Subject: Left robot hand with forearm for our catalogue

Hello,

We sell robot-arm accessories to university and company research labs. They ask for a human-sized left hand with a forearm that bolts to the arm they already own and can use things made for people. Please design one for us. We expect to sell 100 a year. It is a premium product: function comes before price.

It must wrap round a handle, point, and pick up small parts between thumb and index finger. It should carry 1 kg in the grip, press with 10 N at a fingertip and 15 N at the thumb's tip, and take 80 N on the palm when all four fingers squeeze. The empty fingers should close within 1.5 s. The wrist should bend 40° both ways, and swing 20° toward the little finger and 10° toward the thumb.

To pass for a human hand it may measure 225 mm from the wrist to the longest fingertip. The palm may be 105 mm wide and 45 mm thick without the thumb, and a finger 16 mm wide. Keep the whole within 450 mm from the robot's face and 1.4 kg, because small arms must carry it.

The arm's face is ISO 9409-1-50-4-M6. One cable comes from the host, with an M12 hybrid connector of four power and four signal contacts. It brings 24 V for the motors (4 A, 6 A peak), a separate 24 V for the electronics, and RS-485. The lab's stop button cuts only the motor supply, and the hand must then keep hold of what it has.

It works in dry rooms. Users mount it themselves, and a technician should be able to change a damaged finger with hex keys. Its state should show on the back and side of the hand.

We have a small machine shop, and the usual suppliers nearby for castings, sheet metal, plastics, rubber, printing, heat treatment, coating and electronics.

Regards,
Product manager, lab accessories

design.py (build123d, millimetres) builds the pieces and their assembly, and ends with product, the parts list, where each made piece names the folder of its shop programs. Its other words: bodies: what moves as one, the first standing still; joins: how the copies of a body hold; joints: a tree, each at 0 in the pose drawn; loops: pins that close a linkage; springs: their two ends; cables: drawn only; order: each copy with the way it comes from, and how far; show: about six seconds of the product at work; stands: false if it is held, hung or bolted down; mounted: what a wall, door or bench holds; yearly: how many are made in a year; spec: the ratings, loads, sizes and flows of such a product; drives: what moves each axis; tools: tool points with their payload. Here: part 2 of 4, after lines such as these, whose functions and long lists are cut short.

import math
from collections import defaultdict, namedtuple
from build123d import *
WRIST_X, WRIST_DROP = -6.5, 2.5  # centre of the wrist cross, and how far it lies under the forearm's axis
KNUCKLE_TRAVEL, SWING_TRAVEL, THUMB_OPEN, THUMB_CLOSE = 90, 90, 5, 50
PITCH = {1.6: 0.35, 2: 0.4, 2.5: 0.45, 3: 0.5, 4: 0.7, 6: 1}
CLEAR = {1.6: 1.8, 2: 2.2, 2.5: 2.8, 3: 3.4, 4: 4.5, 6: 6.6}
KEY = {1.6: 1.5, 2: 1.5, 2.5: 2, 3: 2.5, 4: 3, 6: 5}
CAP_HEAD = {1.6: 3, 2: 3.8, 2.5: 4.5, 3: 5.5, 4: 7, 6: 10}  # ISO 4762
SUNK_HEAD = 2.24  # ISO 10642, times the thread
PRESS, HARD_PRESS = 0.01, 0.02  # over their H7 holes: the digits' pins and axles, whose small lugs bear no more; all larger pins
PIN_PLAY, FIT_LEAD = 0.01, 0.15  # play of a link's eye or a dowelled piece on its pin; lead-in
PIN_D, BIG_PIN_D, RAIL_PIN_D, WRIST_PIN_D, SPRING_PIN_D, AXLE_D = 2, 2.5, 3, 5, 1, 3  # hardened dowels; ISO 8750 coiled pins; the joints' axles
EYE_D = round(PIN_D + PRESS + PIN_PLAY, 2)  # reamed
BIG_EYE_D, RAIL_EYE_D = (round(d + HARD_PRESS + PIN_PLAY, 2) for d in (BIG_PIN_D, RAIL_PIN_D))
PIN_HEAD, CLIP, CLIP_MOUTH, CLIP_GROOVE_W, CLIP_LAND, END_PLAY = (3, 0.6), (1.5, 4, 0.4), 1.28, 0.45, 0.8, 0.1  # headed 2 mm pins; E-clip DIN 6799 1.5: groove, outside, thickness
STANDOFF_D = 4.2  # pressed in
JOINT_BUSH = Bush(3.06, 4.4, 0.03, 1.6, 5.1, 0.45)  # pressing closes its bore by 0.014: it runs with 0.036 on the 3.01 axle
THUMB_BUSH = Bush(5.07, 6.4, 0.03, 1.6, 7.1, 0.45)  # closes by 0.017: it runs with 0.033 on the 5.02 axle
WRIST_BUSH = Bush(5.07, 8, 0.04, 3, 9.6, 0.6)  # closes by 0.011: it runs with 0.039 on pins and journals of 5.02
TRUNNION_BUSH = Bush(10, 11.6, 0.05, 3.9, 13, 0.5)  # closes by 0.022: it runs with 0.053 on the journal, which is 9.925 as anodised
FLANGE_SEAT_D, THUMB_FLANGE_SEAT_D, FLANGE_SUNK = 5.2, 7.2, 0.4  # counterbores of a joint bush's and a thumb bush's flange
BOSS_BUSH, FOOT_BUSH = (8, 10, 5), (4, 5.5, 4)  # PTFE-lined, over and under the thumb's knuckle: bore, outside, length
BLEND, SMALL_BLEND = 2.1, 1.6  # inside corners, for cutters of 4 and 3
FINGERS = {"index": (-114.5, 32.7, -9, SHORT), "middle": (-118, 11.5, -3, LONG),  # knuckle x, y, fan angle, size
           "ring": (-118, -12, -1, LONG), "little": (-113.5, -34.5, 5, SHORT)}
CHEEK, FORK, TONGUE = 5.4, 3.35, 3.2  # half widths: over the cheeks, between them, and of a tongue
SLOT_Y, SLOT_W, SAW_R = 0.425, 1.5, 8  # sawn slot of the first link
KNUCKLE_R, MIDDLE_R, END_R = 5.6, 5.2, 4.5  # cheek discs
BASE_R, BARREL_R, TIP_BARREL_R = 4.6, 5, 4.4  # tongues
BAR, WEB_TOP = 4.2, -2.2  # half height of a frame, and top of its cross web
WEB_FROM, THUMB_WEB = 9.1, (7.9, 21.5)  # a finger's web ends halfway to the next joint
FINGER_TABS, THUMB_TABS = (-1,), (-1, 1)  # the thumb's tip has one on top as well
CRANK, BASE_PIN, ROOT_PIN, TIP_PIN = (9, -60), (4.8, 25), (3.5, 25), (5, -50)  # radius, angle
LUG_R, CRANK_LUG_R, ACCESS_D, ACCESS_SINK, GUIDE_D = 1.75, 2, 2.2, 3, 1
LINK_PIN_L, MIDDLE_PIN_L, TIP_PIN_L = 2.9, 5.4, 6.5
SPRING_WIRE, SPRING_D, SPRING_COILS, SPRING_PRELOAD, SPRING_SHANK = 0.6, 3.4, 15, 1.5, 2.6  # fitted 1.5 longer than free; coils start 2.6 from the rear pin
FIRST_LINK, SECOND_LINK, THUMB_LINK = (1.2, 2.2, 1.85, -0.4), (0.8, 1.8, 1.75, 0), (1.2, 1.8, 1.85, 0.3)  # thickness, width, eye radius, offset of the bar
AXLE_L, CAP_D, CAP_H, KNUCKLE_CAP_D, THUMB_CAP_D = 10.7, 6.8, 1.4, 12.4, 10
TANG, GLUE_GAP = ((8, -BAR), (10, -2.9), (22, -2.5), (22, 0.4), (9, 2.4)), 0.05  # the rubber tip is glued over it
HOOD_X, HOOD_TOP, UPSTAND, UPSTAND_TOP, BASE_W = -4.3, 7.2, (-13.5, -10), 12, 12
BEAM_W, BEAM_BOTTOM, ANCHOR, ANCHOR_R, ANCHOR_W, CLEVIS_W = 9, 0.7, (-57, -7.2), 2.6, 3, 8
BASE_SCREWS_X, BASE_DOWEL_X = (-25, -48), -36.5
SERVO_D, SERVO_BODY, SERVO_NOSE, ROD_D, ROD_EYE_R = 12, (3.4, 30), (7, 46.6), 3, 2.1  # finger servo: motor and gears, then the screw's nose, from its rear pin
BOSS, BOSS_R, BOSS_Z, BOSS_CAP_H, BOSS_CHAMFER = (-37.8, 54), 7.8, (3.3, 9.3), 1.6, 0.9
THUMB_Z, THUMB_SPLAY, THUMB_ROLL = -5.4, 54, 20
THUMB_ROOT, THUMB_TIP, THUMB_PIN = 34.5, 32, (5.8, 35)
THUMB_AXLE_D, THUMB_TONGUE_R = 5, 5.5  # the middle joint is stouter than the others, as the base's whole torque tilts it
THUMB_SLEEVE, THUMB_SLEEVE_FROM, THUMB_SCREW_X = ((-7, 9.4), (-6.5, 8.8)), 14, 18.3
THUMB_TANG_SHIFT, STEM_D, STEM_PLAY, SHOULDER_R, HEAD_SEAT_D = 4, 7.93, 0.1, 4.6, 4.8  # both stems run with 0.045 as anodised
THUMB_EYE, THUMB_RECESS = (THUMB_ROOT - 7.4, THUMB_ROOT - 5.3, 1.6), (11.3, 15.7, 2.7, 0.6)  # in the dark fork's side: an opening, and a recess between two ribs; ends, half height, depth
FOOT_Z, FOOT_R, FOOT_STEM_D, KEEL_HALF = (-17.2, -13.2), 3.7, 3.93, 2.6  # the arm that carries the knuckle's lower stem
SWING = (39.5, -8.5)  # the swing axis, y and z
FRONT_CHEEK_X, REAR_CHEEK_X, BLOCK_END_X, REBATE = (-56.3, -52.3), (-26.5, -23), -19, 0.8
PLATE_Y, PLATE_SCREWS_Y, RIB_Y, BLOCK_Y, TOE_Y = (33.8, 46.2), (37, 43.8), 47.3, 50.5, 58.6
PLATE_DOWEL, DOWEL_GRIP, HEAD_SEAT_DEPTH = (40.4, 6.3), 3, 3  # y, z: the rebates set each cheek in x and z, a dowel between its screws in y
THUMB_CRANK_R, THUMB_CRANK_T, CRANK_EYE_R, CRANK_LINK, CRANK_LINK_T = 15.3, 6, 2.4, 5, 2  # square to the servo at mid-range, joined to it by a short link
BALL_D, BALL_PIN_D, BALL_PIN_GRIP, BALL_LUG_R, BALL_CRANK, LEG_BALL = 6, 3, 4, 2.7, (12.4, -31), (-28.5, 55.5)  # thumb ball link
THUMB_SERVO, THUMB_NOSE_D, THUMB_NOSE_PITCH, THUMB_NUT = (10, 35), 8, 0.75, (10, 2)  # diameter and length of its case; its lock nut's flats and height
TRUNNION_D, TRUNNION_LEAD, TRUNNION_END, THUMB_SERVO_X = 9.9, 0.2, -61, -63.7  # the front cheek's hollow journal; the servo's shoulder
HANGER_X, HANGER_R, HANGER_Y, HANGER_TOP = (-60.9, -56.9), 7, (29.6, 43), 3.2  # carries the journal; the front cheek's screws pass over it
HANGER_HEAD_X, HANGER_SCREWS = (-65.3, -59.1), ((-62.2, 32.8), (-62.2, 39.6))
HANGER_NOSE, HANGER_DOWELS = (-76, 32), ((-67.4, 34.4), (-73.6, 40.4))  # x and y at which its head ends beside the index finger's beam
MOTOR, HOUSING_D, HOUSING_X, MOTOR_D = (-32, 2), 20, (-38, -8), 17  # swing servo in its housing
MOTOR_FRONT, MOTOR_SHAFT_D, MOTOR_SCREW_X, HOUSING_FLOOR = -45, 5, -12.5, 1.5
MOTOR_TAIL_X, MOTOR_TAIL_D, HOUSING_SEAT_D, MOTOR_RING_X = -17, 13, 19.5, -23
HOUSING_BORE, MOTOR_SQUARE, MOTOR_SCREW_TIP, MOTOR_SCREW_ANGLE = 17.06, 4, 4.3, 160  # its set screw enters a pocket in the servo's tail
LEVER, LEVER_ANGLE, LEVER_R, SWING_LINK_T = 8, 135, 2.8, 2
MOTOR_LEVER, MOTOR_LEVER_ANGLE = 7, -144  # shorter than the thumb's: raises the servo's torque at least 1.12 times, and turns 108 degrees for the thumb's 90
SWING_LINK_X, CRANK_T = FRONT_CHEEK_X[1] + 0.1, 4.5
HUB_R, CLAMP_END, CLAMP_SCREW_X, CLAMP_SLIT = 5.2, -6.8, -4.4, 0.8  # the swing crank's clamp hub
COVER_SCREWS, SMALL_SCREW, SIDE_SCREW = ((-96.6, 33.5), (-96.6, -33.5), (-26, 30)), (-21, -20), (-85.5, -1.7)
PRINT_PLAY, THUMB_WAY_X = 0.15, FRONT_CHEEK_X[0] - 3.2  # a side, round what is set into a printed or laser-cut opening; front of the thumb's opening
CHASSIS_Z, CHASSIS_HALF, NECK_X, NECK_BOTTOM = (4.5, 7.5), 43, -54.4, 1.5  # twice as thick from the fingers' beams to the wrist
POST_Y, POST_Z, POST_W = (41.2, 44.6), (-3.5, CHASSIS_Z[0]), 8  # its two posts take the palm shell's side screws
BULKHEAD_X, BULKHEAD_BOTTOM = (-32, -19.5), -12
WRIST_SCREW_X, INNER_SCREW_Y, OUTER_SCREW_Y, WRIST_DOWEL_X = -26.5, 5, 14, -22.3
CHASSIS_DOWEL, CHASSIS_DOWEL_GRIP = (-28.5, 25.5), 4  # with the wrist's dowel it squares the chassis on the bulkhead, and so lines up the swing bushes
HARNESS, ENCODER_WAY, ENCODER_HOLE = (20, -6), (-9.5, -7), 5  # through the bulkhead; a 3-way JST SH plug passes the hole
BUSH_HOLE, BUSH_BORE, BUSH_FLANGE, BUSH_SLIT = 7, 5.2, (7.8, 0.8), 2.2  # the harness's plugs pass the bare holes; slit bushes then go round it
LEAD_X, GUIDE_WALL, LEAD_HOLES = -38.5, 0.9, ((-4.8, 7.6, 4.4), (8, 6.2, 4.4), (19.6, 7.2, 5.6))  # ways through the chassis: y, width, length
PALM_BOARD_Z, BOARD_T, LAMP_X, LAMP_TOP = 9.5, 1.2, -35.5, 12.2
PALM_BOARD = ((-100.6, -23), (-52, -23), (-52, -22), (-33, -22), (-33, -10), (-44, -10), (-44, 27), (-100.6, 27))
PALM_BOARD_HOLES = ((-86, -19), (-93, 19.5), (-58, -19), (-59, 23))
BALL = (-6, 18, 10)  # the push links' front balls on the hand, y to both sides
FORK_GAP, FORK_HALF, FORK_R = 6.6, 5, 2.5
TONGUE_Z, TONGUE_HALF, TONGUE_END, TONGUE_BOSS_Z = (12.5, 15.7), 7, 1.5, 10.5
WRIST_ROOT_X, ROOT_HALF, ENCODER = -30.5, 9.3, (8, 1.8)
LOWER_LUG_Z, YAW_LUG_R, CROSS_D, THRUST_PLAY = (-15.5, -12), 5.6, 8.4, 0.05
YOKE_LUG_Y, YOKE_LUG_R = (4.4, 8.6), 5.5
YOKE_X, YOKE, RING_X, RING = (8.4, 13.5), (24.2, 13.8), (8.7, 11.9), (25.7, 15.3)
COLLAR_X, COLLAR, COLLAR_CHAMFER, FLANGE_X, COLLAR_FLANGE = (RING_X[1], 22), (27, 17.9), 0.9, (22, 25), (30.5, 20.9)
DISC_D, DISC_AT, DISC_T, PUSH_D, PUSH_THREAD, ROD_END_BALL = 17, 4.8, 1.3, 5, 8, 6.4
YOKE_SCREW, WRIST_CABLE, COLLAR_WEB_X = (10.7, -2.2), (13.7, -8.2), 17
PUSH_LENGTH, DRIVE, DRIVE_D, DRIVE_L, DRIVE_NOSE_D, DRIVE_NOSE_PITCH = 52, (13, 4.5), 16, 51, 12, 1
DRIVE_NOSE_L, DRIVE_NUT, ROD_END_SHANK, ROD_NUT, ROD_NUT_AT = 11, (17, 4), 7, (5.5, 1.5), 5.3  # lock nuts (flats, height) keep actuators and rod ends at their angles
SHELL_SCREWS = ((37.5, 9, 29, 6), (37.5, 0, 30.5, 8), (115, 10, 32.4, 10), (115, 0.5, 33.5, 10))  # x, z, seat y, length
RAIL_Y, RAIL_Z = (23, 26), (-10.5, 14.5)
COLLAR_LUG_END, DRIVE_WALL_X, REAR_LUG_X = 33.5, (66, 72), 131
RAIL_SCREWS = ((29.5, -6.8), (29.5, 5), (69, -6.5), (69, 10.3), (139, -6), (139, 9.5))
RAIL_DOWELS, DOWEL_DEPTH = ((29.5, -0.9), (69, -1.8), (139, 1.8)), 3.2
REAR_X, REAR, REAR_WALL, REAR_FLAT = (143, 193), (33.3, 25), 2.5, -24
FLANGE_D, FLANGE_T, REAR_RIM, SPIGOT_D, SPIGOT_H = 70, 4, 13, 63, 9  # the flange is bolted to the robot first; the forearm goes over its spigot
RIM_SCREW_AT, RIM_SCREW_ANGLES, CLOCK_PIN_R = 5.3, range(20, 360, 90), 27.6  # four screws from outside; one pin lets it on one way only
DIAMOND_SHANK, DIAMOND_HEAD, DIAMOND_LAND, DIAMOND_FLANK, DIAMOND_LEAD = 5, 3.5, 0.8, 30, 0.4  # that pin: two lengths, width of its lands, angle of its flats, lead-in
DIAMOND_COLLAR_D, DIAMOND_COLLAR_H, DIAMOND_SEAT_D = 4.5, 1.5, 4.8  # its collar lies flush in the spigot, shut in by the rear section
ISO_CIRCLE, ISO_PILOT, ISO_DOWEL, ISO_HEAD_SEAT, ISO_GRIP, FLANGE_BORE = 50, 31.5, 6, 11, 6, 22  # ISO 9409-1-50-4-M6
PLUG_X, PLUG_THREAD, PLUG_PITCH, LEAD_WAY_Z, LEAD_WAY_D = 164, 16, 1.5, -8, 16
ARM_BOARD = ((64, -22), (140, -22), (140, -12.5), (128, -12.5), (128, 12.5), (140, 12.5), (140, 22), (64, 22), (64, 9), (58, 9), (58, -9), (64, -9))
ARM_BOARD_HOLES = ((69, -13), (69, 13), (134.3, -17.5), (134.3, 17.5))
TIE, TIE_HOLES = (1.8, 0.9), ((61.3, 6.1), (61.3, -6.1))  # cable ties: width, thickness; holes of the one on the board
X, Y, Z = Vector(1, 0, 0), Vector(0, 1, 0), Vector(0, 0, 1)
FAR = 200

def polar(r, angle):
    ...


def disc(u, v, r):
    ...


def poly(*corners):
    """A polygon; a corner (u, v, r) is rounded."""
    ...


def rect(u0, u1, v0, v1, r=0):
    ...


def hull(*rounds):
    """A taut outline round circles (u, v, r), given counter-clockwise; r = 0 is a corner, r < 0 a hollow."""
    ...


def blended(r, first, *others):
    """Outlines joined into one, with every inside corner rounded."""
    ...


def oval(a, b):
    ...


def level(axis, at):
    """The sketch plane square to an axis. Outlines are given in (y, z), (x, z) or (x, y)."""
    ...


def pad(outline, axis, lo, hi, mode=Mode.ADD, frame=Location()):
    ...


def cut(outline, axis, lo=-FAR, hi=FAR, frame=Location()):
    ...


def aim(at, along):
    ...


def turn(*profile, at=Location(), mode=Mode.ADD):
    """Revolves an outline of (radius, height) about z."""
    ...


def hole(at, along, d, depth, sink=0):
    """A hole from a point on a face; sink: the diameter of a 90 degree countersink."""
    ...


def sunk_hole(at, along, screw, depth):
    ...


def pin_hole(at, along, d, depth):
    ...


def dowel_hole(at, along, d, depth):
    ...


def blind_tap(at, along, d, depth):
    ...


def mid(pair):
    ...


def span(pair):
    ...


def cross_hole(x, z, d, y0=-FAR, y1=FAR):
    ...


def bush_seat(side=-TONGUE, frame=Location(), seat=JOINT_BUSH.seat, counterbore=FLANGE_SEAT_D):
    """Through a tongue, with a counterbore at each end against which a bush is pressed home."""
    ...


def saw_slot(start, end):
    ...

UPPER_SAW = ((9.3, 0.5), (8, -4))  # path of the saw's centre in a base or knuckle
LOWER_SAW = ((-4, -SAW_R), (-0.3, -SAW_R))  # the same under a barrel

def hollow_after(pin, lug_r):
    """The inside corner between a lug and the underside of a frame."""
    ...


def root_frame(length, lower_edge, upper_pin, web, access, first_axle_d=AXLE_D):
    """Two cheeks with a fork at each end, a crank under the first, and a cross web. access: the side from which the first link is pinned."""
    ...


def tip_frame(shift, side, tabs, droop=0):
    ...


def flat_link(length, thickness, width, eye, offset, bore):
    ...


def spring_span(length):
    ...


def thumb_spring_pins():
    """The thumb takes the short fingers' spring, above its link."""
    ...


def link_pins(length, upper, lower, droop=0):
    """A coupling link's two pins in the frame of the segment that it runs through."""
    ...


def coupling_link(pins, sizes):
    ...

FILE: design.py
def tapped_axle(d, tight, stock):
    """Ground, and tapped M2 through; stock: what the lathe leaves for the grinder."""
    r, nose, lead = (d + tight) / 2 + stock, d / 2 - FIT_LEAD, 0.5
    with BuildPart() as p:
        turn((1, 0), (nose, 0), (r, lead), (r, AXLE_L - lead), (nose, AXLE_L), (1, AXLE_L))
    return p.part


def make_axle(stock=0.0):
    return tapped_axle(AXLE_D, PRESS, stock)


def make_thumb_axle(stock=0.0):
    return tapped_axle(THUMB_AXLE_D, HARD_PRESS, stock)


def plain_pin(length, stock):
    """Hardened and ground."""
    r, c = (PIN_D + PRESS) / 2 + stock, 0.1
    with BuildPart() as p:
        turn((0, 0), (PIN_D / 2 - c, 0), (r, c), (r, length), (0, length))
    return p.part


def make_link_pin(stock=0.0):
    """It stops short of the bush that turns beside it, and the joint's cap shuts it in."""
    return plain_pin(LINK_PIN_L, stock)


def make_tip_pin(stock=0.0):
    """It fills the fork, whose cheeks shut it in."""
    return plain_pin(TIP_PIN_L, stock)


def small_headed_pin(length, stock=0.0):
    """Hardened and ground. Its shank points to -z; the light press only keeps it from turning."""
    r, c, (head, high) = (PIN_D + PRESS) / 2 + stock, 0.15, PIN_HEAD
    with BuildPart() as p:
        turn((0, high), (head / 2, high), (head / 2, 0), (r, 0), (r, c - length), (PIN_D / 2 - c, -length), (0, -length))
    return p.part


def make_middle_pin(stock=0.0):
    """Its head lies between the barrel and the root frame's cheek."""
    return small_headed_pin(MIDDLE_PIN_L, stock)


def clip_groove(grip):
    """Its two flanks, from a pin's head."""
    return -grip - END_PLAY - CLIP_GROOVE_W, -grip - END_PLAY


def clevis_pin_blank(grip, stock=0.0):
    return small_headed_pin(CLIP_LAND - clip_groove(grip)[0], stock)


def clevis_pin(grip):
    """A head at one end, the groove of an E-clip at the other."""
    with BuildPart() as p:
        add(clevis_pin_blank(grip))
        cut(disc(0, 0, PIN_D) - disc(0, 0, CLIP[0] / 2), "Z", *clip_groove(grip))
    return p.part


def make_crank_pin():
    return clevis_pin(2 * CHEEK)


def make_anchor_pin():
    return clevis_pin(CLEVIS_W)


def make_thumb_pin():
    return clevis_pin(THUMB_CRANK_T)


def make_access_plug():
    """Lies in its countersink under a knuckle cap, and ends just inside the cheek."""
    r, land, length = ACCESS_D / 2 - 0.05, 0.1, CHEEK - FORK - 0.05
    head = ACCESS_SINK / 2 - land
    with BuildPart() as p:
        turn((0, 0), (head, 0), (head, -land), (r, r - head - land), (r, 0.1 - length), (r - 0.1, -length), (0, -length))
    return p.part


def headed_pin(d, length, stock):
    """Its shank is ground."""
    r, head = (d + HARD_PRESS) / 2 + stock, d / 2 + 0.75
    with BuildPart() as p:
        turn((0, 0.8), (head - 0.2, 0.8), (head, 0.6), (head, 0), (r, 0), (r, 0.4 - length), (r - 0.2, -length), (0, -length))
    return p.part


def flanged_bush(size):
    """Its shank points to -z."""
    bore, r = size.bore / 2, (size.seat + size.tight) / 2
    with BuildPart() as p:
        turn((bore, 0.1 - size.length), (bore + 0.1, -size.length), (r - 0.1, -size.length), (r, 0.3 - size.length), (r, 0), (size.flange / 2, 0), (size.flange / 2, size.rim), (bore, size.rim))
    return p.part


def make_joint_bush():
    return flanged_bush(JOINT_BUSH)


def make_thumb_bush():
    return flanged_bush(THUMB_BUSH)


def make_wrist_bush():
    return flanged_bush(WRIST_BUSH)


def make_trunnion_bush():
    return flanged_bush(TRUNNION_BUSH)


def cap(screw, height, *outside):
    """A turned cap with a seat for a countersunk screw."""
    mouth, bore = SUNK_HEAD * screw / 2, CLEAR[screw] / 2
    with BuildPart() as p:
        turn((bore, 0), *outside, (mouth, height), (bore, height - (mouth - bore)))
    return p.part


def make_joint_cap():
    r = CAP_D / 2
    return cap(2, CAP_H, (r, 0), (r, CAP_H - 0.4), (r - 0.4, CAP_H))


def stepped_cap(r, hub):
    return cap(2, CAP_H, (r, 0), (r, 0.5), (r - 0.3, 0.8), (hub, 0.8), (hub, CAP_H - 0.3), (hub - 0.3, CAP_H))


def make_knuckle_cap():
    return stepped_cap(KNUCKLE_CAP_D / 2, CAP_D / 2 + 0.4)


def make_thumb_cap():
    return stepped_cap(THUMB_CAP_D / 2, CAP_D / 2)


# ======== Thumb ========
def make_thumb_root_frame():
    (x, z), anchor = polar(*BALL_CRANK), thumb_spring_pins()[0]
    hollow = (x - BALL_LUG_R - BLEND - 0.1, -BAR - BLEND, -BLEND)  # passes over the knuckle's lower bearing
    with BuildPart() as p:
        add(root_frame(THUMB_ROOT, [hollow, (x, z, BALL_LUG_R), hollow_after(BALL_CRANK, BALL_LUG_R)], THUMB_PIN, THUMB_WEB, Y, THUMB_AXLE_D))
        cross_hole(x, z, BALL_PIN_D)
        cross_hole(anchor.X, anchor.Z, SPRING_PIN_D)
        cut(rect(*THUMB_EYE[:2], -THUMB_EYE[2], THUMB_EYE[2], 0.8), "Y", 0, FAR)
        cut(rect(*THUMB_RECESS[:2], -THUMB_RECESS[2], THUMB_RECESS[2], SMALL_BLEND), "Y", CHEEK - THUMB_RECESS[3], FAR)
        cut(disc(THUMB_SCREW_X, 0, 1), "Z")
    return p.part


def make_thumb_tip_frame():
    with BuildPart() as p:
        add(tip_frame(THUMB_TANG_SHIFT, -TONGUE, THUMB_TABS))
        saw_slot(*LOWER_SAW)
    return p.part


def make_thumb_link():
    return coupling_link(link_pins(THUMB_ROOT, THUMB_PIN, TIP_PIN), THUMB_LINK)


STEM_Z, CRANK_Z, ROLLED = BOSS_Z[0] - THUMB_Z, SWING[1] - THUMB_Z, Rot(THUMB_ROLL, 0, 0)
CRANK_PIN = polar(THUMB_CRANK_R, 90 + THUMB_SPLAY - (THUMB_CLOSE - THUMB_OPEN) / 2)
CRANK_SAW = [(CRANK_PIN[0] + u, CRANK_PIN[1] + SAW_R - CRANK_EYE_R - 0.5) for u in (-2, 2)]  # path of the saw that slots the crank


def make_thumb_knuckle():
    """Turns on two stems, in the boss and in the rear cheek's arm; its rolled tongue carries the root frame, and its forked crank takes the servo's link."""
    rear, inner, shoulder, top, end = -10.4, -6.2, SHOULDER_R, STEM_Z - 0.8, STEM_Z + BOSS_BUSH[2] + STEM_PLAY
    foot, keel, edge = FOOT_Z[0] - THUMB_Z + 0.2, FOOT_Z[1] - THUMB_Z + 0.3, spot(ROLLED, (0, -TONGUE, -BASE_R)).Y
    tongue = hull((0, 0, THUMB_TONGUE_R), (*polar(*THUMB_PIN), LUG_R), (shoulder + SMALL_BLEND, 6.7, -SMALL_BLEND), (shoulder, 12, 0), (-shoulder, 12, 0), (rear, 1, 0), (rear, -BASE_R, 0))
    with BuildPart() as p:
        pad(blended(SMALL_BLEND, tongue, rect(-KEEL_HALF, KEEL_HALF, -12, 0)), "Y", -TONGUE, TONGUE, frame=ROLLED)
        pad(rect(-FAR, FAR, keel, top), "Y", -FAR, FAR, Mode.INTERSECT)
        cut(rect(-FAR, -KEEL_HALF, -FAR, -BASE_R), "Y", frame=ROLLED)
        pad(disc(0, 0, shoulder), "Z", 6, STEM_Z)
        cut(rect(-6, 6, 0, 6.5), "Y", TONGUE, FAR, ROLLED)
        pad(disc(0, 0, STEM_D / 2), "Z", STEM_Z, end)
        pad(disc(0, 0, FOOT_STEM_D / 2), "Z", foot, -BASE_R)
        cut(rect(-6, 6, -KNUCKLE_R - 0.3, 0), "Y", -FAR, -TONGUE, ROLLED)  # the root frame's cheek passes over it
        pad(hull((rear, edge, 0), (inner, edge, 0), (inner, CRANK_PIN[1] - 4, 0), (*CRANK_PIN, CRANK_EYE_R), (rear, CRANK_PIN[1] - 1, 0)), "Z", CRANK_Z - THUMB_CRANK_T / 2, CRANK_Z + THUMB_CRANK_T / 2)
        cut(hull(*((*at, SAW_R) for at in CRANK_SAW)), "Z", CRANK_Z - CRANK_LINK_T / 2 - 0.1, CRANK_Z + CRANK_LINK_T / 2 + 0.1)
        cut(disc(*CRANK_PIN, PIN_D / 2), "Z")
        bush_seat(frame=ROLLED, seat=THUMB_BUSH.seat, counterbore=THUMB_FLANGE_SEAT_D)
        cut(disc(*polar(*THUMB_PIN), PIN_D / 2), "Y", frame=ROLLED)
        cut(hull(*((*at, SAW_R) for at in UPPER_SAW)), "Y", SLOT_Y - SLOT_W / 2, SLOT_Y + SLOT_W / 2, ROLLED)
        blind_tap((0, 0, end), -Z, 2.5, 5.3)
    return p.part


def make_crank_link():
    return flat_link(CRANK_LINK, CRANK_LINK_T, 3.2, 2.1, 0, EYE_D)


def make_ball_pin(stock=0.0):
    return headed_pin(BALL_PIN_D, BALL_D + BALL_PIN_GRIP, stock)


def make_boss_cap():
    return cap(2.5, BOSS_CAP_H, (SHOULDER_R, 0), (SHOULDER_R, BOSS_CAP_H - 0.4), (SHOULDER_R - 0.4, BOSS_CAP_H))


PLATE_X = (FRONT_CHEEK_X[1] - REBATE, REAR_CHEEK_X[0] + REBATE)
SWING_LEVER = tuple(a + b for a, b in zip(SWING, polar(LEVER, LEVER_ANGLE)))
SWING_CRANK = tuple(a + b for a, b in zip(MOTOR, polar(MOTOR_LEVER, MOTOR_LEVER_ANGLE)))


def make_thumb_plate():
    """The rounded link with the boss."""
    with BuildPart() as p:
        pad(hull((PLATE_X[0], PLATE_Y[0], 0), (PLATE_X[1], PLATE_Y[0], 0), (PLATE_X[1], BLOCK_Y - 3, 0), (*BOSS, BOSS_R), (BOSS[0] - BOSS_R - 0.4, PLATE_Y[1] + BLEND, -BLEND), (PLATE_X[0], PLATE_Y[1], 0)), "Z", *BOSS_Z)
        chamfer([e for e in p.edges().group_by(Axis.Z)[-1] if e.center().Y > PLATE_Y[1] - 0.1], BOSS_CHAMFER)
        pin_hole((*BOSS, BOSS_Z[1]), -Z, BOSS_BUSH[1], span(BOSS_Z))  # the cap is let in over the bush
        for x, inward in zip(PLATE_X, (X, -X)):
            dowel_hole((x, *PLATE_DOWEL), inward, PIN_D, DOWEL_GRIP)
        for y in PLATE_SCREWS_Y:
            blind_tap((PLATE_X[0], y, mid(BOSS_Z)), X, 2.5, 5.5)
            blind_tap((PLATE_X[1], y, mid(BOSS_Z)), -X, 2.5, 5)
    return p.part


def make_front_cheek():
    with BuildPart() as p:
        pad(blended(SMALL_BLEND, hull((*SWING, 5.8), (*SWING_LEVER, LEVER_R)), poly((PLATE_Y[0], -5), (SWING[0] + 5, SWING[1]), (PLATE_Y[1], BOSS_Z[0]), (PLATE_Y[1], BOSS_Z[1]), (PLATE_Y[0], BOSS_Z[1]))), "X", *FRONT_CHEEK_X)
        pad(disc(*SWING, TRUNNION_D / 2), "X", TRUNNION_END, FRONT_CHEEK_X[0])
        chamfer(p.edges().group_by(Axis.X)[0], TRUNNION_LEAD)
        cut(rect(0, FAR, BOSS_Z[0], FAR), "X", PLATE_X[0], 0)
        cut(disc(*SWING, THUMB_NOSE_D / 2), "X")
        cut(disc(*SWING_LEVER, BIG_PIN_D / 2), "X")
        cut(disc(*PLATE_DOWEL, EYE_D / 2), "X")
        for y in PLATE_SCREWS_Y:
            cut(disc(y, mid(BOSS_Z), CLEAR[2.5] / 2), "X")
    return p.part


def make_rear_cheek():
    """Its top is the small rounded block behind the boss. The arm at its foot holds the knuckle's lower bush and the ball link's pin."""
    (sole, instep), face = FOOT_Z, REAR_CHEEK_X[0]
    outline = poly((PLATE_Y[0], SWING[1] - 2.8, 4.9), (RIB_Y, sole), (TOE_Y, sole), (TOE_Y, instep + 3, 3), (BLOCK_Y, 2, 4), (BLOCK_Y, BOSS_Z[1], 4), (PLATE_Y[0], BOSS_Z[1]))
    with BuildPart() as p:
        pad(outline, "X", face, BLOCK_END_X)
        pad(hull((*BOSS, FOOT_R), (face, BOSS[1] - FOOT_R, 0), (face, TOE_Y, 0), (face - 4, TOE_Y, 0)), "Z", *FOOT_Z)
        cut(rect(0, RIB_Y, -FAR, BOSS_Z[0], SMALL_BLEND), "X", REAR_CHEEK_X[1], 0)  # what stays is the leg's rib
        cut(rect(0, FAR, BOSS_Z[0], FAR), "X", -FAR, PLATE_X[1])
        cut(disc(*SWING, WRIST_PIN_D / 2), "X")
        for y in PLATE_SCREWS_Y:
            cut(disc(y, mid(BOSS_Z), CLEAR[2.5] / 2), "X")
        cut(disc(*PLATE_DOWEL, EYE_D / 2), "X")
        cut(hull(*((y, mid(BOSS_Z), HEAD_SEAT_D / 2) for y in PLATE_SCREWS_Y)), "X", BLOCK_END_X - HEAD_SEAT_DEPTH, 0)  # takes both heads, and the end by which the dowel is drawn
        for at, d in ((BOSS, FOOT_BUSH[1]), (LEG_BALL, BALL_PIN_D)):
            pin_hole((*at, sole), Z, d, span(FOOT_Z))
    return p.part


def make_thumb_hanger():
    top = CHASSIS_Z[0]
    outline = hull((*SWING, HANGER_R), (HANGER_Y[1], top, 0), (HANGER_Y[0], top, 0))
    with BuildPart() as p:
        pad(outline & rect(0, FAR, -FAR, HANGER_TOP), "X", *HANGER_X)
        pad(outline & rect(0, FAR, -1, top), "X", *HANGER_HEAD_X)
        pad(outline & rect(HANGER_NOSE[1], FAR, -1, top), "X", HANGER_NOSE[0], HANGER_HEAD_X[0])
        pin_hole((HANGER_X[1], *SWING), -X, TRUNNION_BUSH.seat, span(HANGER_X))
        for at in HANGER_SCREWS:
            blind_tap((*at, top), -Z, 2.5, 3.8)
            cut(disc(*at, (2.5 - PITCH[2.5]) / 2), "Z")  # the tap drill's hole runs through the head
        for at in HANGER_DOWELS:
            dowel_hole((*at, top), -Z, PIN_D, DOWEL_GRIP)
    return p.part


def make_swing_housing():
    """The round boss on the little-finger side; z runs from its closed end into the palm."""
    depth, r, seat = lambda x: HOUSING_X[1] - x, HOUSING_D / 2, HOUSING_SEAT_D / 2 + 0.025
    with BuildPart() as p:
        turn((0, 0), (r - 0.6, 0), (r, 0.6), (r, depth(MOTOR_RING_X)), (seat, depth(MOTOR_RING_X)), (seat, span(HOUSING_X) - 0.6), (seat - 0.3, span(HOUSING_X)), (HOUSING_BORE / 2, span(HOUSING_X)),
             (HOUSING_BORE / 2, depth(MOTOR_TAIL_X)), (MOTOR_TAIL_D / 2, depth(MOTOR_TAIL_X)), (MOTOR_TAIL_D / 2, HOUSING_FLOOR), (0, HOUSING_FLOOR))
        hole((r, 0, depth(MOTOR_SCREW_X)), -X, 2.5, 5)
    return p.part


def make_swing_crank():
    """A broached square carries the torque, at 120 MPa for the servo's peak; the slit hub is drawn shut on it, so it has no play."""
    half = MOTOR_SQUARE / 2
    with BuildPart() as p:
        pad(hull((MOTOR_LEVER, 0, LEVER_R), (0, 0, HUB_R), (CLAMP_END + 0.5, HUB_R - 0.5, 0.5), (CLAMP_END + 0.5, 0.5 - HUB_R, 0.5), (0, 0, HUB_R)), "Z", 0, CRANK_T)
        cut(disc(MOTOR_LEVER, 0, BIG_PIN_D / 2), "Z")
        cut(rect(-half, half, -half, half), "Z")
        cut(rect(-FAR, 0, -CLAMP_SLIT / 2, CLAMP_SLIT / 2), "Z")
        cross_hole(CLAMP_SCREW_X, CRANK_T / 2, 2)
        cross_hole(CLAMP_SCREW_X, CRANK_T / 2, CLEAR[2], 0, FAR)
    return p.part


def make_swing_link():
    return flat_link(math.dist(SWING_CRANK, SWING_LEVER), SWING_LINK_T, 4, LEVER_R, 0, BIG_EYE_D)


def make_swing_pin(stock=0.0):
    return headed_pin(BIG_PIN_D, 6, stock)


# ======== Palm frame ========
def base_holes(*xs):
    return [tuple((on_palm(f) * Pos(x, 0, 0)).position)[:2] for f in FINGERS for x in xs]


WRIST_SCREWS = [(WRIST_SCREW_X, y) for y in (INNER_SCREW_Y, -INNER_SCREW_Y, OUTER_SCREW_Y, -OUTER_SCREW_Y)]


def lead_ways(grow):
    return [rect(LEAD_X - length / 2 - grow, LEAD_X + length / 2 + grow, y - width / 2 - grow, y + width / 2 + grow, 1.2 + grow) for y, width, length in LEAD_HOLES]


def chassis_outline():
    """Its front edge follows the backs of the four knuckle blocks."""
    front = [tuple((on_palm(f) * Pos(UPSTAND[0] - 0.2, y, 0)).position)[:2] for f in FINGERS for y in (-BASE_W / 2 - 0.5, BASE_W / 2 + 0.5)]
    notch, edge, post, half, r = HANGER_HEAD_X[1], PLATE_Y[0] - 0.8, SIDE_SCREW[0] + POST_W / 2, CHASSIS_HALF, BLEND
    front = [(x, y, BLEND * (0 < k < 7)) for k, (x, y) in enumerate(front[:-1])] + [(front[-1][0], -half, r)]
    return poly(*front, (post, -half), (post + 8, -38, 4), (-53, -38, r), (-53, -21.5, r), (-36, -21.5, r), (-33, -18.5, r), (BULKHEAD_X[1], -18.5, r), (BULKHEAD_X[1], edge, r),
                (notch, edge, r), (notch, half, r), (front[0][0] + 1, half, r))

def make_chassis():
    (under, top), (x, z), outline = CHASSIS_Z, SIDE_SCREW, chassis_outline()
    with BuildPart() as p:
        pad(outline, "Z", under, top)
        pad(outline & rect(NECK_X, 0, -21.5, FAR), "Z", NECK_BOTTOM, under)
        for side in (1, -1):
            pad(rect(x - POST_W / 2, x + POST_W / 2, *POST_Z), "Y", *sorted(side * y for y in POST_Y))
            hole((x, side * POST_Y[1], z), -side * Y, 2.5, span(POST_Y))
        for way in lead_ways(GUIDE_WALL + PRINT_PLAY):
            cut(way, "Z")
        for at in base_holes(*BASE_SCREWS_X) + list(HANGER_SCREWS):
            sunk_hole((*at, top), -Z, 2.5, top - under)
        for d, spots in ((EYE_D, [*base_holes(BASE_DOWEL_X), *HANGER_DOWELS]), (2.5, COVER_SCREWS), (STANDOFF_D, PALM_BOARD_HOLES), (CLEAR[3], WRIST_SCREWS), (BIG_EYE_D, [(WRIST_DOWEL_X, 0), CHASSIS_DOWEL])):
            for at in spots:
                hole((*at, top), -Z, d, top - NECK_BOTTOM)
    return p.part


def make_lead_guide():
    """Lines the three ways through the chassis."""
    under, top = NECK_BOTTOM, CHASSIS_Z[1]
    with BuildPart() as p:
        pad(rect(LEAD_X - 4.5, LEAD_X + 4.5, LEAD_HOLES[0][0] - 6, LEAD_HOLES[-1][0] + 5.5, 2), "Z", top, top + GUIDE_WALL)
        for outside, inside in zip(lead_ways(GUIDE_WALL), lead_ways(0)):
            pad(outside, "Z", under - 0.3, top)
            cut(inside, "Z")
    return p.part


def cable_bush(length):
    r, bore, (flange, rim) = BUSH_HOLE / 2 - GLUE_GAP, BUSH_BORE / 2, BUSH_FLANGE
    with BuildPart() as p:
        turn((bore, 0.6 - length), (bore + 0.3, -length), (r - 0.1, -length), (r, 0.4 - length), (r, 0), (flange / 2, 0), (flange / 2, rim), (bore + 0.4, rim), (bore, rim - 0.4))
        cut(rect(0, FAR, -BUSH_SLIT / 2, BUSH_SLIT / 2), "Z")
    return p.part


def make_palm_bush():
    return cable_bush(span(BULKHEAD_X))


def make_collar_bush():
    return cable_bush(COLLAR_WEB_X - YOKE_X[1])


SWING_ARM_X = REAR_CHEEK_X[1] + WRIST_BUSH.rim + 2 * THRUST_PLAY


def make_palm_bulkhead():
    top, ring = NECK_BOTTOM, HOUSING_SEAT_D / 2 + 2
    with BuildPart() as p:
        pad(blended(SMALL_BLEND, disc(*MOTOR, ring), poly((-28, -8), (-20, BULKHEAD_BOTTOM, 4), (SWING[0], BULKHEAD_BOTTOM), (SWING[0], SWING[1] + 4), (30, top, 3), (-28, top)), disc(*SWING, 5.4)), "X", *BULKHEAD_X)
        cut(rect(30, FAR, -FAR, FAR), "X", -FAR, SWING_ARM_X)
        cut(rect(-FAR, -18.5, -FAR, FAR), "X", MOTOR_RING_X, FAR)
        cut(disc(*MOTOR, HOUSING_SEAT_D / 2), "X")
        pin_hole((SWING_ARM_X, *SWING), X, WRIST_BUSH.seat, BULKHEAD_X[1] - SWING_ARM_X)
        cut(disc(*HARNESS, BUSH_HOLE / 2), "X")
        cut(disc(*ENCODER_WAY, ENCODER_HOLE / 2), "X")
        for at in WRIST_SCREWS:
            cut(disc(*at, 1.5), "Z")
        cut(disc(WRIST_DOWEL_X, 0, BIG_PIN_D / 2), "Z")
        dowel_hole((*CHASSIS_DOWEL, top), -Z, BIG_PIN_D, CHASSIS_DOWEL_GRIP)
    return p.part


def make_palm_board():
    with BuildPart() as p:
        pad(poly(*((*c, 0.5) for c in PALM_BOARD)), "Z", 0, BOARD_T)
        with Locations(*PALM_BOARD_HOLES):
            Hole(1.35)
    return p.part


# ======== Wrist ========
def make_fork_bar():
    """Carries the two bright forks that hold the push links' balls."""
    x, y, z = BALL
    half = [(WRIST_ROOT_X, 18.3, 2), (MOTOR_RING_X + 0.4, 18.3, SMALL_BLEND), (MOTOR_RING_X + 0.4, y + FORK_HALF, 1), (x + FORK_R, y + FORK_HALF), (x + FORK_R, y + FORK_GAP / 2), (x - 5.4, y + FORK_GAP / 2, SMALL_BLEND),
            (x - 5.4, y - FORK_GAP / 2, SMALL_BLEND), (x + FORK_R, y - FORK_GAP / 2), (x + FORK_R, y - FORK_HALF), (-17, y - FORK_HALF, BLEND)]
    with BuildPart() as p:
        pad(poly(*half, *((u, -v, *r) for u, v, *r in half[::-1])), "Z", z - FORK_R, z + FORK_R)
        cut(rect(x, 9, 0, 20) - disc(x, z, FORK_R), "Y")
        cross_hole(x, z, BIG_PIN_D)
        for at in WRIST_SCREWS[:2]:
            cut(disc(*at, CLEAR[3] / 2), "Z")
        for at in WRIST_SCREWS[2:]:
            sunk_hole((*at, z + FORK_R), -Z, 3, 2 * FORK_R)
        cut(disc(WRIST_DOWEL_X, 0, BIG_EYE_D / 2), "Z")
        cut(disc(*SMALL_SCREW, 1), "Z")
    return p.part


def yaw_lug(half, end, r):
    """A broad root for two screws, and a neck to the cross."""
    side = [(WRIST_ROOT_X, ROOT_HALF, 1.5), (WRIST_SCREW_X + 3.5, ROOT_HALF, 1.5), (WRIST_SCREW_X + 8, half, 3), (end, half, r)]
    return poly(*side, *((x, -y, r) for x, y, r in side[::-1]))


def make_tongue():
    under, top = TONGUE_Z
    with BuildPart() as p:
        pad(yaw_lug(TONGUE_HALF, TONGUE_END, 0), "Z", under, top)
        pad(disc(WRIST_X, 0, YAW_LUG_R), "Z", TONGUE_BOSS_Z, under)
        pin_hole((WRIST_X, 0, TONGUE_BOSS_Z), Z, WRIST_BUSH.seat, WRIST_BUSH.length + 0.5)
        for at in WRIST_SCREWS[:2]:
            sunk_hole((*at, top), -Z, 3, top - under)
        cut(disc(WRIST_DOWEL_X, 0, BIG_EYE_D / 2), "Z")
    return p.part


def make_lower_lug():
    under, top = LOWER_LUG_Z
    with BuildPart() as p:
        pad(yaw_lug(YAW_LUG_R, WRIST_X + YAW_LUG_R, YAW_LUG_R - 0.3), "Z", under, top)
        pad(disc(WRIST_X, 0, YAW_LUG_R - 0.3), "Z", under - 0.8, under)
        pin_hole((WRIST_X, 0, top), -Z, WRIST_BUSH.seat, FAR)
        for at in WRIST_SCREWS[:2]:
            sunk_hole((*at, under), Z, 3, top - under)
        cut(disc(WRIST_DOWEL_X, 0, BIG_EYE_D / 2), "Z")
    return p.part


JOURNAL = 2.6  # how far the cross and its pin reach into the lugs
CROSS_FLAT = YOKE_LUG_Y[0] - WRIST_BUSH.rim - THRUST_PLAY


def cross_blank():
    """Its shoulders bear on the flanges of the yaw bushes."""
    r, j, gap = CROSS_D / 2, (WRIST_PIN_D + HARD_PRESS) / 2, WRIST_BUSH.rim + THRUST_PLAY
    low, high, foot, top = LOWER_LUG_Z[1] + gap, TONGUE_BOSS_Z - gap, LOWER_LUG_Z[1] - JOURNAL, TONGUE_BOSS_Z + WRIST_BUSH.length
    with BuildPart() as p:
        turn((0, foot), (j - 0.2, foot), (j, foot + 0.3), (j, low), (r - 0.4, low), (r, low + 0.4), (r, high - 0.4), (r - 0.4, high), (j, high), (j, top - 0.3), (j - 0.2, top), (0, top))
    return p.part


def make_wrist_cross():
    half = WRIST_BUSH.flange / 2 + 0.7
    with BuildPart() as p:
        add(cross_blank())
        for side in (1, -1):  # flats for the flanges of the pitch bushes
            cut(rect(-FAR, FAR, -half, half), "Y", *sorted((side * CROSS_FLAT, side * FAR)))
        cross_hole(0, 0, WRIST_PIN_D)
    return p.part


def make_push_link():
    """z runs from the front ball toward the forearm. The disc guards the link's opening in the yoke."""
    r, back, end = PUSH_D / 2, DISC_AT + DISC_T, PUSH_LENGTH - ROD_NUT_AT - ROD_NUT[1]
    with BuildPart() as p:
        turn((0, DISC_AT), (DISC_D / 2 - 0.3, DISC_AT), (DISC_D / 2, DISC_AT + 0.3), (DISC_D / 2, back), (r + 0.6, back), (r, back + 4), (r, end), (0, end))
        blind_tap((0, 0, DISC_AT), Z, 3, PUSH_THREAD)
        blind_tap((0, 0, end), -Z, 3, PUSH_THREAD)
    return p.part


LINK_WAY = (15.8, (4.4, 6.8), 4.2)  # a push link's opening in yoke and collar: y, its two centres in z, radius


def make_yoke():
    face, z, root = YOKE_X[0], -WRIST_DROP, 2.6
    y, (low, _), r = LINK_WAY
    arm = blended(root, hull((WRIST_X, z, YOKE_LUG_R), (face + 1, z - 4.4, 0), (face + 1, z, 0)), rect(face, face + 2, z - 8.5, z + 5))
    with BuildPart() as p:
        pad(oval(*YOKE), "X", *YOKE_X)
        for side in (1, -1):
            pad(arm, "Y", *sorted(side * v for v in YOKE_LUG_Y))
            cut(hull((side * y, low + 0.6, r), (side * (y + 12), low + 0.6, r), (side * y, 20, r)) if side > 0 else hull((-y, low + 0.6, r), (-y, 20, r), (-y - 12, low + 0.6, r)), "X")
            cut(disc(side * YOKE_SCREW[0], YOKE_SCREW[1], 1.5), "X")
        cut(rect(face - 4, face + 2.8, z + 2.4, z + 12.6, root), "Y")  # the tongue dips in here
        cut(rect(-4.3, 4.3, z - 10.5, z - 5, root), "X", face - 1, face + 1.2)  # and the lower lug here
        cut(hull((*WRIST_CABLE, BUSH_HOLE / 2), (WRIST_CABLE[0] + 4, WRIST_CABLE[1] - 8, BUSH_HOLE / 2)), "X")
        cross_hole(WRIST_X, z, WRIST_BUSH.seat)
    return p.part


def make_wrist_ring():
    with BuildPart() as p:
        pad(oval(*RING), "X", *RING_X)
        cut(oval(YOKE[0] + 0.05, YOKE[1] + 0.05), "X")
    return p.part


def make_collar():
    y, (low, high), r = LINK_WAY
    lugs = [rect(*sorted((side * 18.6, side * RAIL_Y[0])), RAIL_Z[0], 8.6, 1) for side in (1, -1)]
    with BuildPart() as p:
        pad(oval(*COLLAR), "X", *COLLAR_X)
        chamfer(p.edges().group_by(Axis.X)[0], COLLAR_CHAMFER)
        pad(oval(*COLLAR_FLANGE), "X", *FLANGE_X)
        cut(oval(YOKE[0] + 0.05, YOKE[1] + 0.05), "X", 0, YOKE_X[1])
        cut(rect(-18.6, 18.6, -13, 13, 4), "X", COLLAR_WEB_X, FAR)
        for side, lug in zip((1, -1), lugs):
            pad(lug, "X", FLANGE_X[1], COLLAR_LUG_END)
            cut(hull((side * y, low, r), (side * y, high, r)), "X")
            cut(disc(side * YOKE_SCREW[0], YOKE_SCREW[1], CLEAR[3] / 2), "X")
            for x, z in (*RAIL_SCREWS[:2], RAIL_DOWELS[0]):
                hole((x, side * RAIL_Y[0], z), -side * Y, 3, 5)
        cut(disc(*WRIST_CABLE, BUSH_HOLE / 2), "X")
        with BuildSketch(level("X", FLANGE_X[0])):  # vent over the collar
            SlotArc(Edge.make_three_point_arc((-12, 18), (0, 19.1), (12, 18)), 1.7)
        extrude(amount=span(FLANGE_X), mode=Mode.SUBTRACT)
    return p.part


# ======== Forearm frame ========
def rail_outline():
    (low, high), x0, x1 = RAIL_Z, FLANGE_X[1], REAR_X[0]
    return poly((x0, low, 1), (x1, low, 1), (x1, high, 1), (52, high, 5), (x0 + 8, high - 1.8, 3), (x0, 7, 2)).cut(rect(42, 62, low + 5, high - 6, 2), rect(77, 108, low + 5, high - 5, 3)).faces()[0]


def make_rail():
    with BuildPart() as p:
        pad(rail_outline(), "Z", 0, span(RAIL_Y))
        for d, spots in ((CLEAR[3], RAIL_SCREWS), (2.5, [s[:2] for s in SHELL_SCREWS]), (RAIL_EYE_D, RAIL_DOWELS)):
            with Locations(*spots):
                Hole(d / 2)
    return p.part


def rail_dowel_hole(x, z, side):
    dowel_hole((x, side * RAIL_Y[0], z), -side * Y, RAIL_PIN_D, DOWEL_DEPTH)


def make_drive_wall():
    with BuildPart() as p:
        pad(rect(-RAIL_Y[0], RAIL_Y[0], *RAIL_Z, 1), "X", *DRIVE_WALL_X)
        for side in (1, -1):
            cut(disc(side * DRIVE[0], DRIVE[1], DRIVE_NOSE_D / 2), "X")
            for x, z in RAIL_SCREWS[2:4]:
                blind_tap((x, side * RAIL_Y[0], z), -side * Y, 3, 4)
            rail_dowel_hole(*RAIL_DOWELS[1], side)
        for x, y in ARM_BOARD_HOLES[:2]:
            blind_tap((x, y, RAIL_Z[0]), Z, 2.5, 5.5)
    return p.part


RIM_SCREWS = [Vector(0, *polar(1, angle)) for angle in RIM_SCREW_ANGLES]
RIM_SEAT = FLANGE_D / 2 - 0.3  # the heads lie just under the rim's face


def make_rear_section():
    """The black oval tube."""
    front, end = REAR_X
    with BuildPart() as p:
        pad(oval(*REAR) & rect(-FAR, FAR, REAR_FLAT, FAR), "X", front, end - REAR_RIM)
        pad(disc(0, 0, FLANGE_D / 2), "X", end - REAR_RIM, end)
        cut(poly((-30, -12, 8), (-16, REAR_FLAT + 5, 8), (16, REAR_FLAT + 5, 8), (30, -12, 8), (30, 12, 8), (12, 22, 20), (-12, 22, 20), (-30, 12, 8)) & oval(REAR[0] - REAR_WALL, REAR[1] - REAR_WALL), "X", front + 3.5, FAR)
        hole((end, 0, 0), -X, SPIGOT_D, SPIGOT_H + 0.2)
        cut(disc(0, LEAD_WAY_Z, LEAD_WAY_D / 2), "X")  # way of the plug's leads
        for side in (1, -1):
            pad(rect(*sorted((side * 14, side * RAIL_Y[0])), RAIL_Z[0], RAIL_Z[1] - 1.5, 1), "X", REAR_LUG_X, front)
            for x, z in RAIL_SCREWS[4:]:
                blind_tap((x, side * RAIL_Y[0], z), -side * Y, 3, 6)
            rail_dowel_hole(*RAIL_DOWELS[2], side)
        for x, y in ARM_BOARD_HOLES[2:]:
            blind_tap((x, y, RAIL_Z[0]), Z, 2.5, 5.5)
        for out in RIM_SCREWS:
            hole(X * (end - RIM_SCREW_AT) + out * FLANGE_D / 2, -out, CLEAR[4], 5, sink=round(SUNK_HEAD * 4 + FLANGE_D - 2 * RIM_SEAT, 1))
        hole((end, 0, CLOCK_PIN_R), -X, RAIL_EYE_D, REAR_RIM)
        hole((PLUG_X, 0, REAR_FLAT), Z, PLUG_THREAD, 8)
    return p.part


def make_arm_flange():
    """Tool side of ISO 9409-1-50-4-M6; z runs toward the robot."""
    r, pilot, spigot = FLANGE_D / 2, ISO_PILOT / 2 - 0.01, SPIGOT_D / 2 - 0.02
    with BuildPart() as p:
        turn((FLANGE_BORE / 2, -SPIGOT_H), (spigot - 0.5, -SPIGOT_H), (spigot, 0.8 - SPIGOT_H), (spigot, 0), (r, 0), (r, FLANGE_T - 0.5), (r - 0.5, FLANGE_T), (pilot, FLANGE_T), (pilot, FLANGE_T + 2.5), (pilot - 0.5, FLANGE_T + 3), (FLANGE_BORE / 2, FLANGE_T + 3))
        for angle in range(45, 360, 90):
            cut(disc(*polar(ISO_CIRCLE / 2, angle), CLEAR[6] / 2), "Z")
            cut(disc(*polar(ISO_CIRCLE / 2, angle), ISO_HEAD_SEAT / 2), "Z", -FAR, FLANGE_T - ISO_GRIP)
        cut(disc(ISO_CIRCLE / 2, 0, ISO_DOWEL / 2), "Z")
        cut(disc(0, CLOCK_PIN_R, RAIL_PIN_D / 2), "Z")
        cut(disc(0, CLOCK_PIN_R, DIAMOND_SEAT_D / 2), "Z", -FAR, DIAMOND_COLLAR_H - SPIGOT_H)
        for angle in RIM_SCREW_ANGLES:
            blind_tap((*polar(spigot, angle), -RIM_SCREW_AT), (*polar(-1, angle), 0), 4, 8.5)
    return p.part


def make_arm_board():
    with BuildPart() as p:
        pad(poly(*((*c, 1) for c in ARM_BOARD)), "Z", 0, BOARD_T)
        with Locations(*ARM_BOARD_HOLES, *TIE_HOLES):
            Hole(1.35)
    return p.part


# ======== Bought parts, to their sizes ========
def key_socket(flats, top, depth):
    cut(poly(*(polar(flats / math.sqrt(3), a) for a in range(0, 360, 60))), "Z", top - depth, top + 1)


def make_screw(standard, d, length):
    r = d / 2
    shank = [(0, -length), (r - 0.12 * d, -length), (r, 0.12 * d - length)]
    with BuildPart() as p:
        if standard == "ISO4762":
            head = CAP_HEAD[d] / 2
            turn(*shank, (r, 0), (head, 0), (head, 0.9 * d), (head - 0.08 * d, d), (0, d))
            key_socket(KEY[d], d, 0.55 * d)
        elif standard == "ISO10642":
            head = SUNK_HEAD * r
            turn(*shank, (r, r - head), (head, 0), (0, 0))
            key_socket(0.65 * d, 0, 0.44 * d)
        elif standard == "ISO7380":
            turn(*shank, (r, 0), (0.94 * d, 0), (0.94 * d, 0.085 * d), (0.7 * d, 0.38 * d, d / 2), (0.42 * d, 0.55 * d), (0, 0.55 * d))
            key_socket(0.62 * d, 0.55 * d, 0.35 * d)
        else:
            turn(*shank, (r, 0), (0, 0))
            key_socket(d / 2, 0, 1.2)
    return p.part


def oversize(d):
    return PRESS if d == PIN_D else HARD_PRESS


def make_dowel(d, length):
    r, c = (d + oversize(d)) / 2, d / 10
    with BuildPart() as p:
        turn((0, 0), (r - c, 0), (r, c), (r, length - c), (r - c, length), (0, length))
    return p.part


def make_diamond_pin():
    """A pressed shank under z = 0, a collar, and a head that bears on two lands, toward +x and -x."""
    shank, collar, r, c = (RAIL_PIN_D + HARD_PRESS) / 2, DIAMOND_COLLAR_D / 2, RAIL_PIN_D / 2, DIAMOND_LEAD
    top, slope = DIAMOND_COLLAR_H + DIAMOND_HEAD, math.tan(math.radians(DIAMOND_FLANK))
    waist = DIAMOND_LAND / 2 + slope * math.sqrt(r ** 2 - (DIAMOND_LAND / 2) ** 2)
    with BuildPart() as p:
        turn((0, -DIAMOND_SHANK), (shank - c, -DIAMOND_SHANK), (shank, c - DIAMOND_SHANK), (shank, 0), (collar, 0), (collar, DIAMOND_COLLAR_H), (r, DIAMOND_COLLAR_H), (r, top - c), (r - c, top), (0, top))
        cut(disc(0, 0, collar) - poly((waist / slope, 0), (0, waist), (-waist / slope, 0), (0, -waist)), "Z", DIAMOND_COLLAR_H, top)
    return p.part


def tube(bore, outside, length):
    with BuildPart() as p:
        with BuildSketch():
            Circle(outside / 2)
            Circle(bore / 2, mode=Mode.SUBTRACT)
        extrude(amount=length)
    return p.part


def make_spring_pin(length):
    return make_dowel(SPRING_PIN_D, length)  # a coiled pin comes oversize, and closes in its drilled hole


def make_spring(length):
    """As fitted, along x from its rear pin to the tip's."""
    r, loop, reach = SPRING_WIRE / 2, (SPRING_PIN_D + SPRING_WIRE) / 2 + 0.02, spring_span(length)
    ends = SPRING_SHANK, SPRING_SHANK + (SPRING_COILS + 1) * SPRING_WIRE + SPRING_PRELOAD
    with BuildPart() as p:
        add(Pos(ends[0], 0, 0) * Rot(0, 90, 0) * tube(SPRING_D - 2 * SPRING_WIRE, SPRING_D, span(ends)))
        for pin, coil, out in ((0, ends[0] + r, -1), (reach, ends[1] - r, 1)):
            with BuildLine(Plane.XZ) as hook:
                FilletPolyline((coil, SPRING_D / 2 - r - 0.1), (coil + out, loop), (pin, loop), radius=1)
                ThreePointArc((pin, loop), (pin + out * loop, 0), (pin, -loop))
            with BuildSketch(Plane(origin=hook.wire() @ 0, z_dir=hook.wire() % 0)):
                Circle(r)
            sweep(path=hook.wire())
    return p.part


def make_clip():
    """Its mouth points along x."""
    groove, outside, thickness = CLIP
    with BuildPart() as p:
        add(tube(groove, outside, thickness))
        cut(rect(0, FAR, -CLIP_MOUTH / 2, CLIP_MOUTH / 2), "Z")
    return p.part


def make_nut(d, flats, height):
    with BuildPart() as p:
        with BuildSketch():
            RegularPolygon(flats / 2, 6, major_radius=False)
            Circle(d / 2, mode=Mode.SUBTRACT)
        extrude(amount=height)
        turn((0, 0), (flats / 2, 0), (0.6 * flats, height / 3), (0.6 * flats, 2 * height / 3), (flats / 2, height), (0, height), mode=Mode.INTERSECT)
    return p.part


def make_lined_bush(bore, outside, length):
    return tube(bore, outside + 0.04, length)  # a wrapped bush comes oversize, and closes in its seat


def cable_tie(half, low, high):
    """Drawn tight round a bundle; x runs along the cables."""
    width, t = TIE
    with BuildPart() as p:
        pad(rect(-half - t, half + t, low - t, high + t, t + 0.1), "X", -width / 2, width / 2)
        pad(rect(-1.5, 1.5, high, high + 2.6, 0.3), "X", -width / 2, width / 2)
        cut(rect(-half, half, low, high), "X")
    return p.part


def make_board_tie():
    return cable_tie(TIE_HOLES[0][1] - TIE[1] / 2, -BOARD_T - 2.1, 0)


def make_stop_tie():
    return cable_tie(2.1, -1.05, 1.3)


def make_standoff():
    return tube(2.5, STANDOFF_D, PALM_BOARD_Z - CHASSIS_Z[0])


def make_finger_servo_case():
    """x runs from the rear pin toward the finger."""
    (rear, front), (nose, end) = SERVO_BODY, SERVO_NOSE
    with BuildPart() as p:
        pad(hull((0, 0, ANCHOR_R), (rear, -ANCHOR_R, 0), (rear, ANCHOR_R, 0)), "Y", -CLEVIS_W / 2, CLEVIS_W / 2)
        cut(rect(-FAR, ANCHOR_R + 0.8, -ANCHOR_W / 2 - 0.1, ANCHOR_W / 2 + 0.1), "Z")
        turn((0, rear), (SERVO_D / 2, rear), (SERVO_D / 2, front - 2), (nose / 2, front), (nose / 2, end - 0.5), (nose / 2 - 0.5, end), (0, end), at=aim((0, 0, 0), X))
        hole((end, 0, 0), -X, ROD_D + 0.04, end - front + 0.5)
        cross_hole(0, 0, EYE_D)
    return p.part


def make_finger_servo_rod():
    with BuildPart() as p:
        pad(disc(0, 0, ROD_EYE_R), "Y", -FORK + 0.1, FORK - 0.1)
        pad(disc(0, 0, ROD_D / 2), "X", -19.3, 0)
        cross_hole(0, 0, EYE_D)
    return p.part


THUMB_NOSE_L = FRONT_CHEEK_X[1] - THUMB_SERVO_X


def make_thumb_servo_case():
    """z runs from the end of its threaded nose, which holds the screw, to its tail."""
    nose, r, tail = THUMB_NOSE_L, THUMB_SERVO[0] / 2, THUMB_NOSE_L + THUMB_SERVO[1]
    with BuildPart() as p:
        turn((0, 0), (THUMB_NOSE_D / 2, 0), (THUMB_NOSE_D / 2, nose), (r, nose), (r, tail - 1), (r - 1, tail), (0, tail))
        hole((0, 0, 0), Z, 5.54, 19)
    return p.part


def make_thumb_servo_rod():
    with BuildPart() as p:
        pad(disc(0, 0, 2.75), "X", -21, 0)
        pad(disc(0, 0, 3.3) & rect(-FAR, FAR, -THUMB_CRANK_T / 2, THUMB_CRANK_T / 2), "X", -2, 2.1)
        cut(rect(-2.5, FAR, -CRANK_LINK_T / 2 - 0.1, CRANK_LINK_T / 2 + 0.1), "Y")
        cut(disc(0, 0, PIN_D / 2), "Z")
    return p.part


def make_swing_servo_case():
    """In the frame of its housing."""
    depth, r = lambda x: HOUSING_X[1] - x, MOTOR_D / 2
    with BuildPart() as p:
        turn((0, HOUSING_FLOOR + 0.5), (MOTOR_TAIL_D / 2 - 0.1, HOUSING_FLOOR + 0.5), (MOTOR_TAIL_D / 2 - 0.1, depth(MOTOR_TAIL_X)), (r, depth(MOTOR_TAIL_X)), (r, depth(MOTOR_FRONT)), (0, depth(MOTOR_FRONT)))
        hole((MOTOR_SCREW_TIP, 0, depth(MOTOR_SCREW_X)), X, 2.56, 3)  # pocket for the set screw
        hole((0, 0, depth(MOTOR_FRONT)), -Z, MOTOR_SHAFT_D + 0.04, 8)
    return p.part


def make_swing_servo_shaft():
    half = MOTOR_SQUARE / 2 - 0.005
    with BuildPart() as p:
        pad(disc(0, 0, MOTOR_SHAFT_D / 2 - 0.005), "Z", 0.1, 13)
        cut(disc(0, 0, MOTOR_SHAFT_D) - rect(-half, half, -half, half), "Z", 0, CRANK_T)
    return p.part


def make_wrist_drive_case():
    nose, r = DRIVE_NOSE_L, DRIVE_D / 2
    with BuildPart() as p:
        turn((0, 0), (DRIVE_NOSE_D / 2, 0), (DRIVE_NOSE_D / 2, nose), (r, nose), (r, nose + DRIVE_L - 1), (r - 1, nose + DRIVE_L), (0, nose + DRIVE_L))
        hole((0, 0, 0), Z, 6.06, 38)
    return p.part


def make_wrist_drive_rod():
    with BuildPart() as p:
        pad(disc(0, 0, 3), "X", 0, 42)
        pad(disc(0, 0, FORK_HALF + 0.2) & rect(-FORK_HALF, FORK_HALF, -FORK_R, FORK_R), "X", -FORK_R, 7.5)
        cut(rect(-FAR, 5, -FORK_GAP / 2, FORK_GAP / 2), "Z")
        cross_hole(0, 0, BIG_PIN_D)
    return p.part


def ball(d, bore, collar, half):
    with BuildPart() as p:
        Sphere(d / 2)
        pad(disc(0, 0, collar / 2), "Z", -half, half)
        cut(disc(0, 0, bore / 2), "Z")
    return p.part


def make_rod_end_ball():
    return ball(ROD_END_BALL, BIG_EYE_D, 3.5, FORK_GAP / 2 - 0.05)


def make_rod_end():
    """Its M3 shank points along x."""
    with BuildPart() as p:
        pad(hull((0, 0, 4.3), (DISC_AT, -2, 0), (DISC_AT, 2, 0)), "Z", -1.2, 1.2)
        pad(disc(0, 0, 2), "X", DISC_AT - 0.5, DISC_AT)
        pad(disc(0, 0, 1.5), "X", DISC_AT, DISC_AT + ROD_END_SHANK)
        Sphere(ROD_END_BALL / 2 + 0.02, mode=Mode.SUBTRACT)
    return p.part


def make_link_ball():
    return ball(BALL_D, BALL_PIN_D + HARD_PRESS + PIN_PLAY, 4, BALL_D / 2 - 0.02)


def make_ball_link(ends):
    """Two sockets on a rod; ends: each ball's centre and axis."""
    (a, _), (b, _) = ends
    with BuildPart() as p:
        turn((0, 0), (1.1, 0), (1.1, (b - a).length), (0, (b - a).length), at=aim(a, b - a))
        for centre, axis in ends:
            along = (b - a).normalized()
            pad(disc(0, 0, BALL_D / 2 + 1), "Z", -1, 1, frame=aim(centre, axis - along * axis.dot(along)))
            with Locations(centre):
                Sphere(BALL_D / 2 + 0.01, mode=Mode.SUBTRACT)
    return p.part


def make_encoder():
    with BuildPart() as p:
        turn((2.2, 0), (ENCODER[0] / 2 - 0.03, 0), (ENCODER[0] / 2 - 0.03, ENCODER[1]), (0, ENCODER[1]), (0, 0.8), (2.2, 0.8))
    return p.part


def make_encoder_magnet():
    with BuildPart() as p:
        Cylinder(1.5, 1, align=(Align.CENTER, Align.CENTER, Align.MIN))
    return p.part
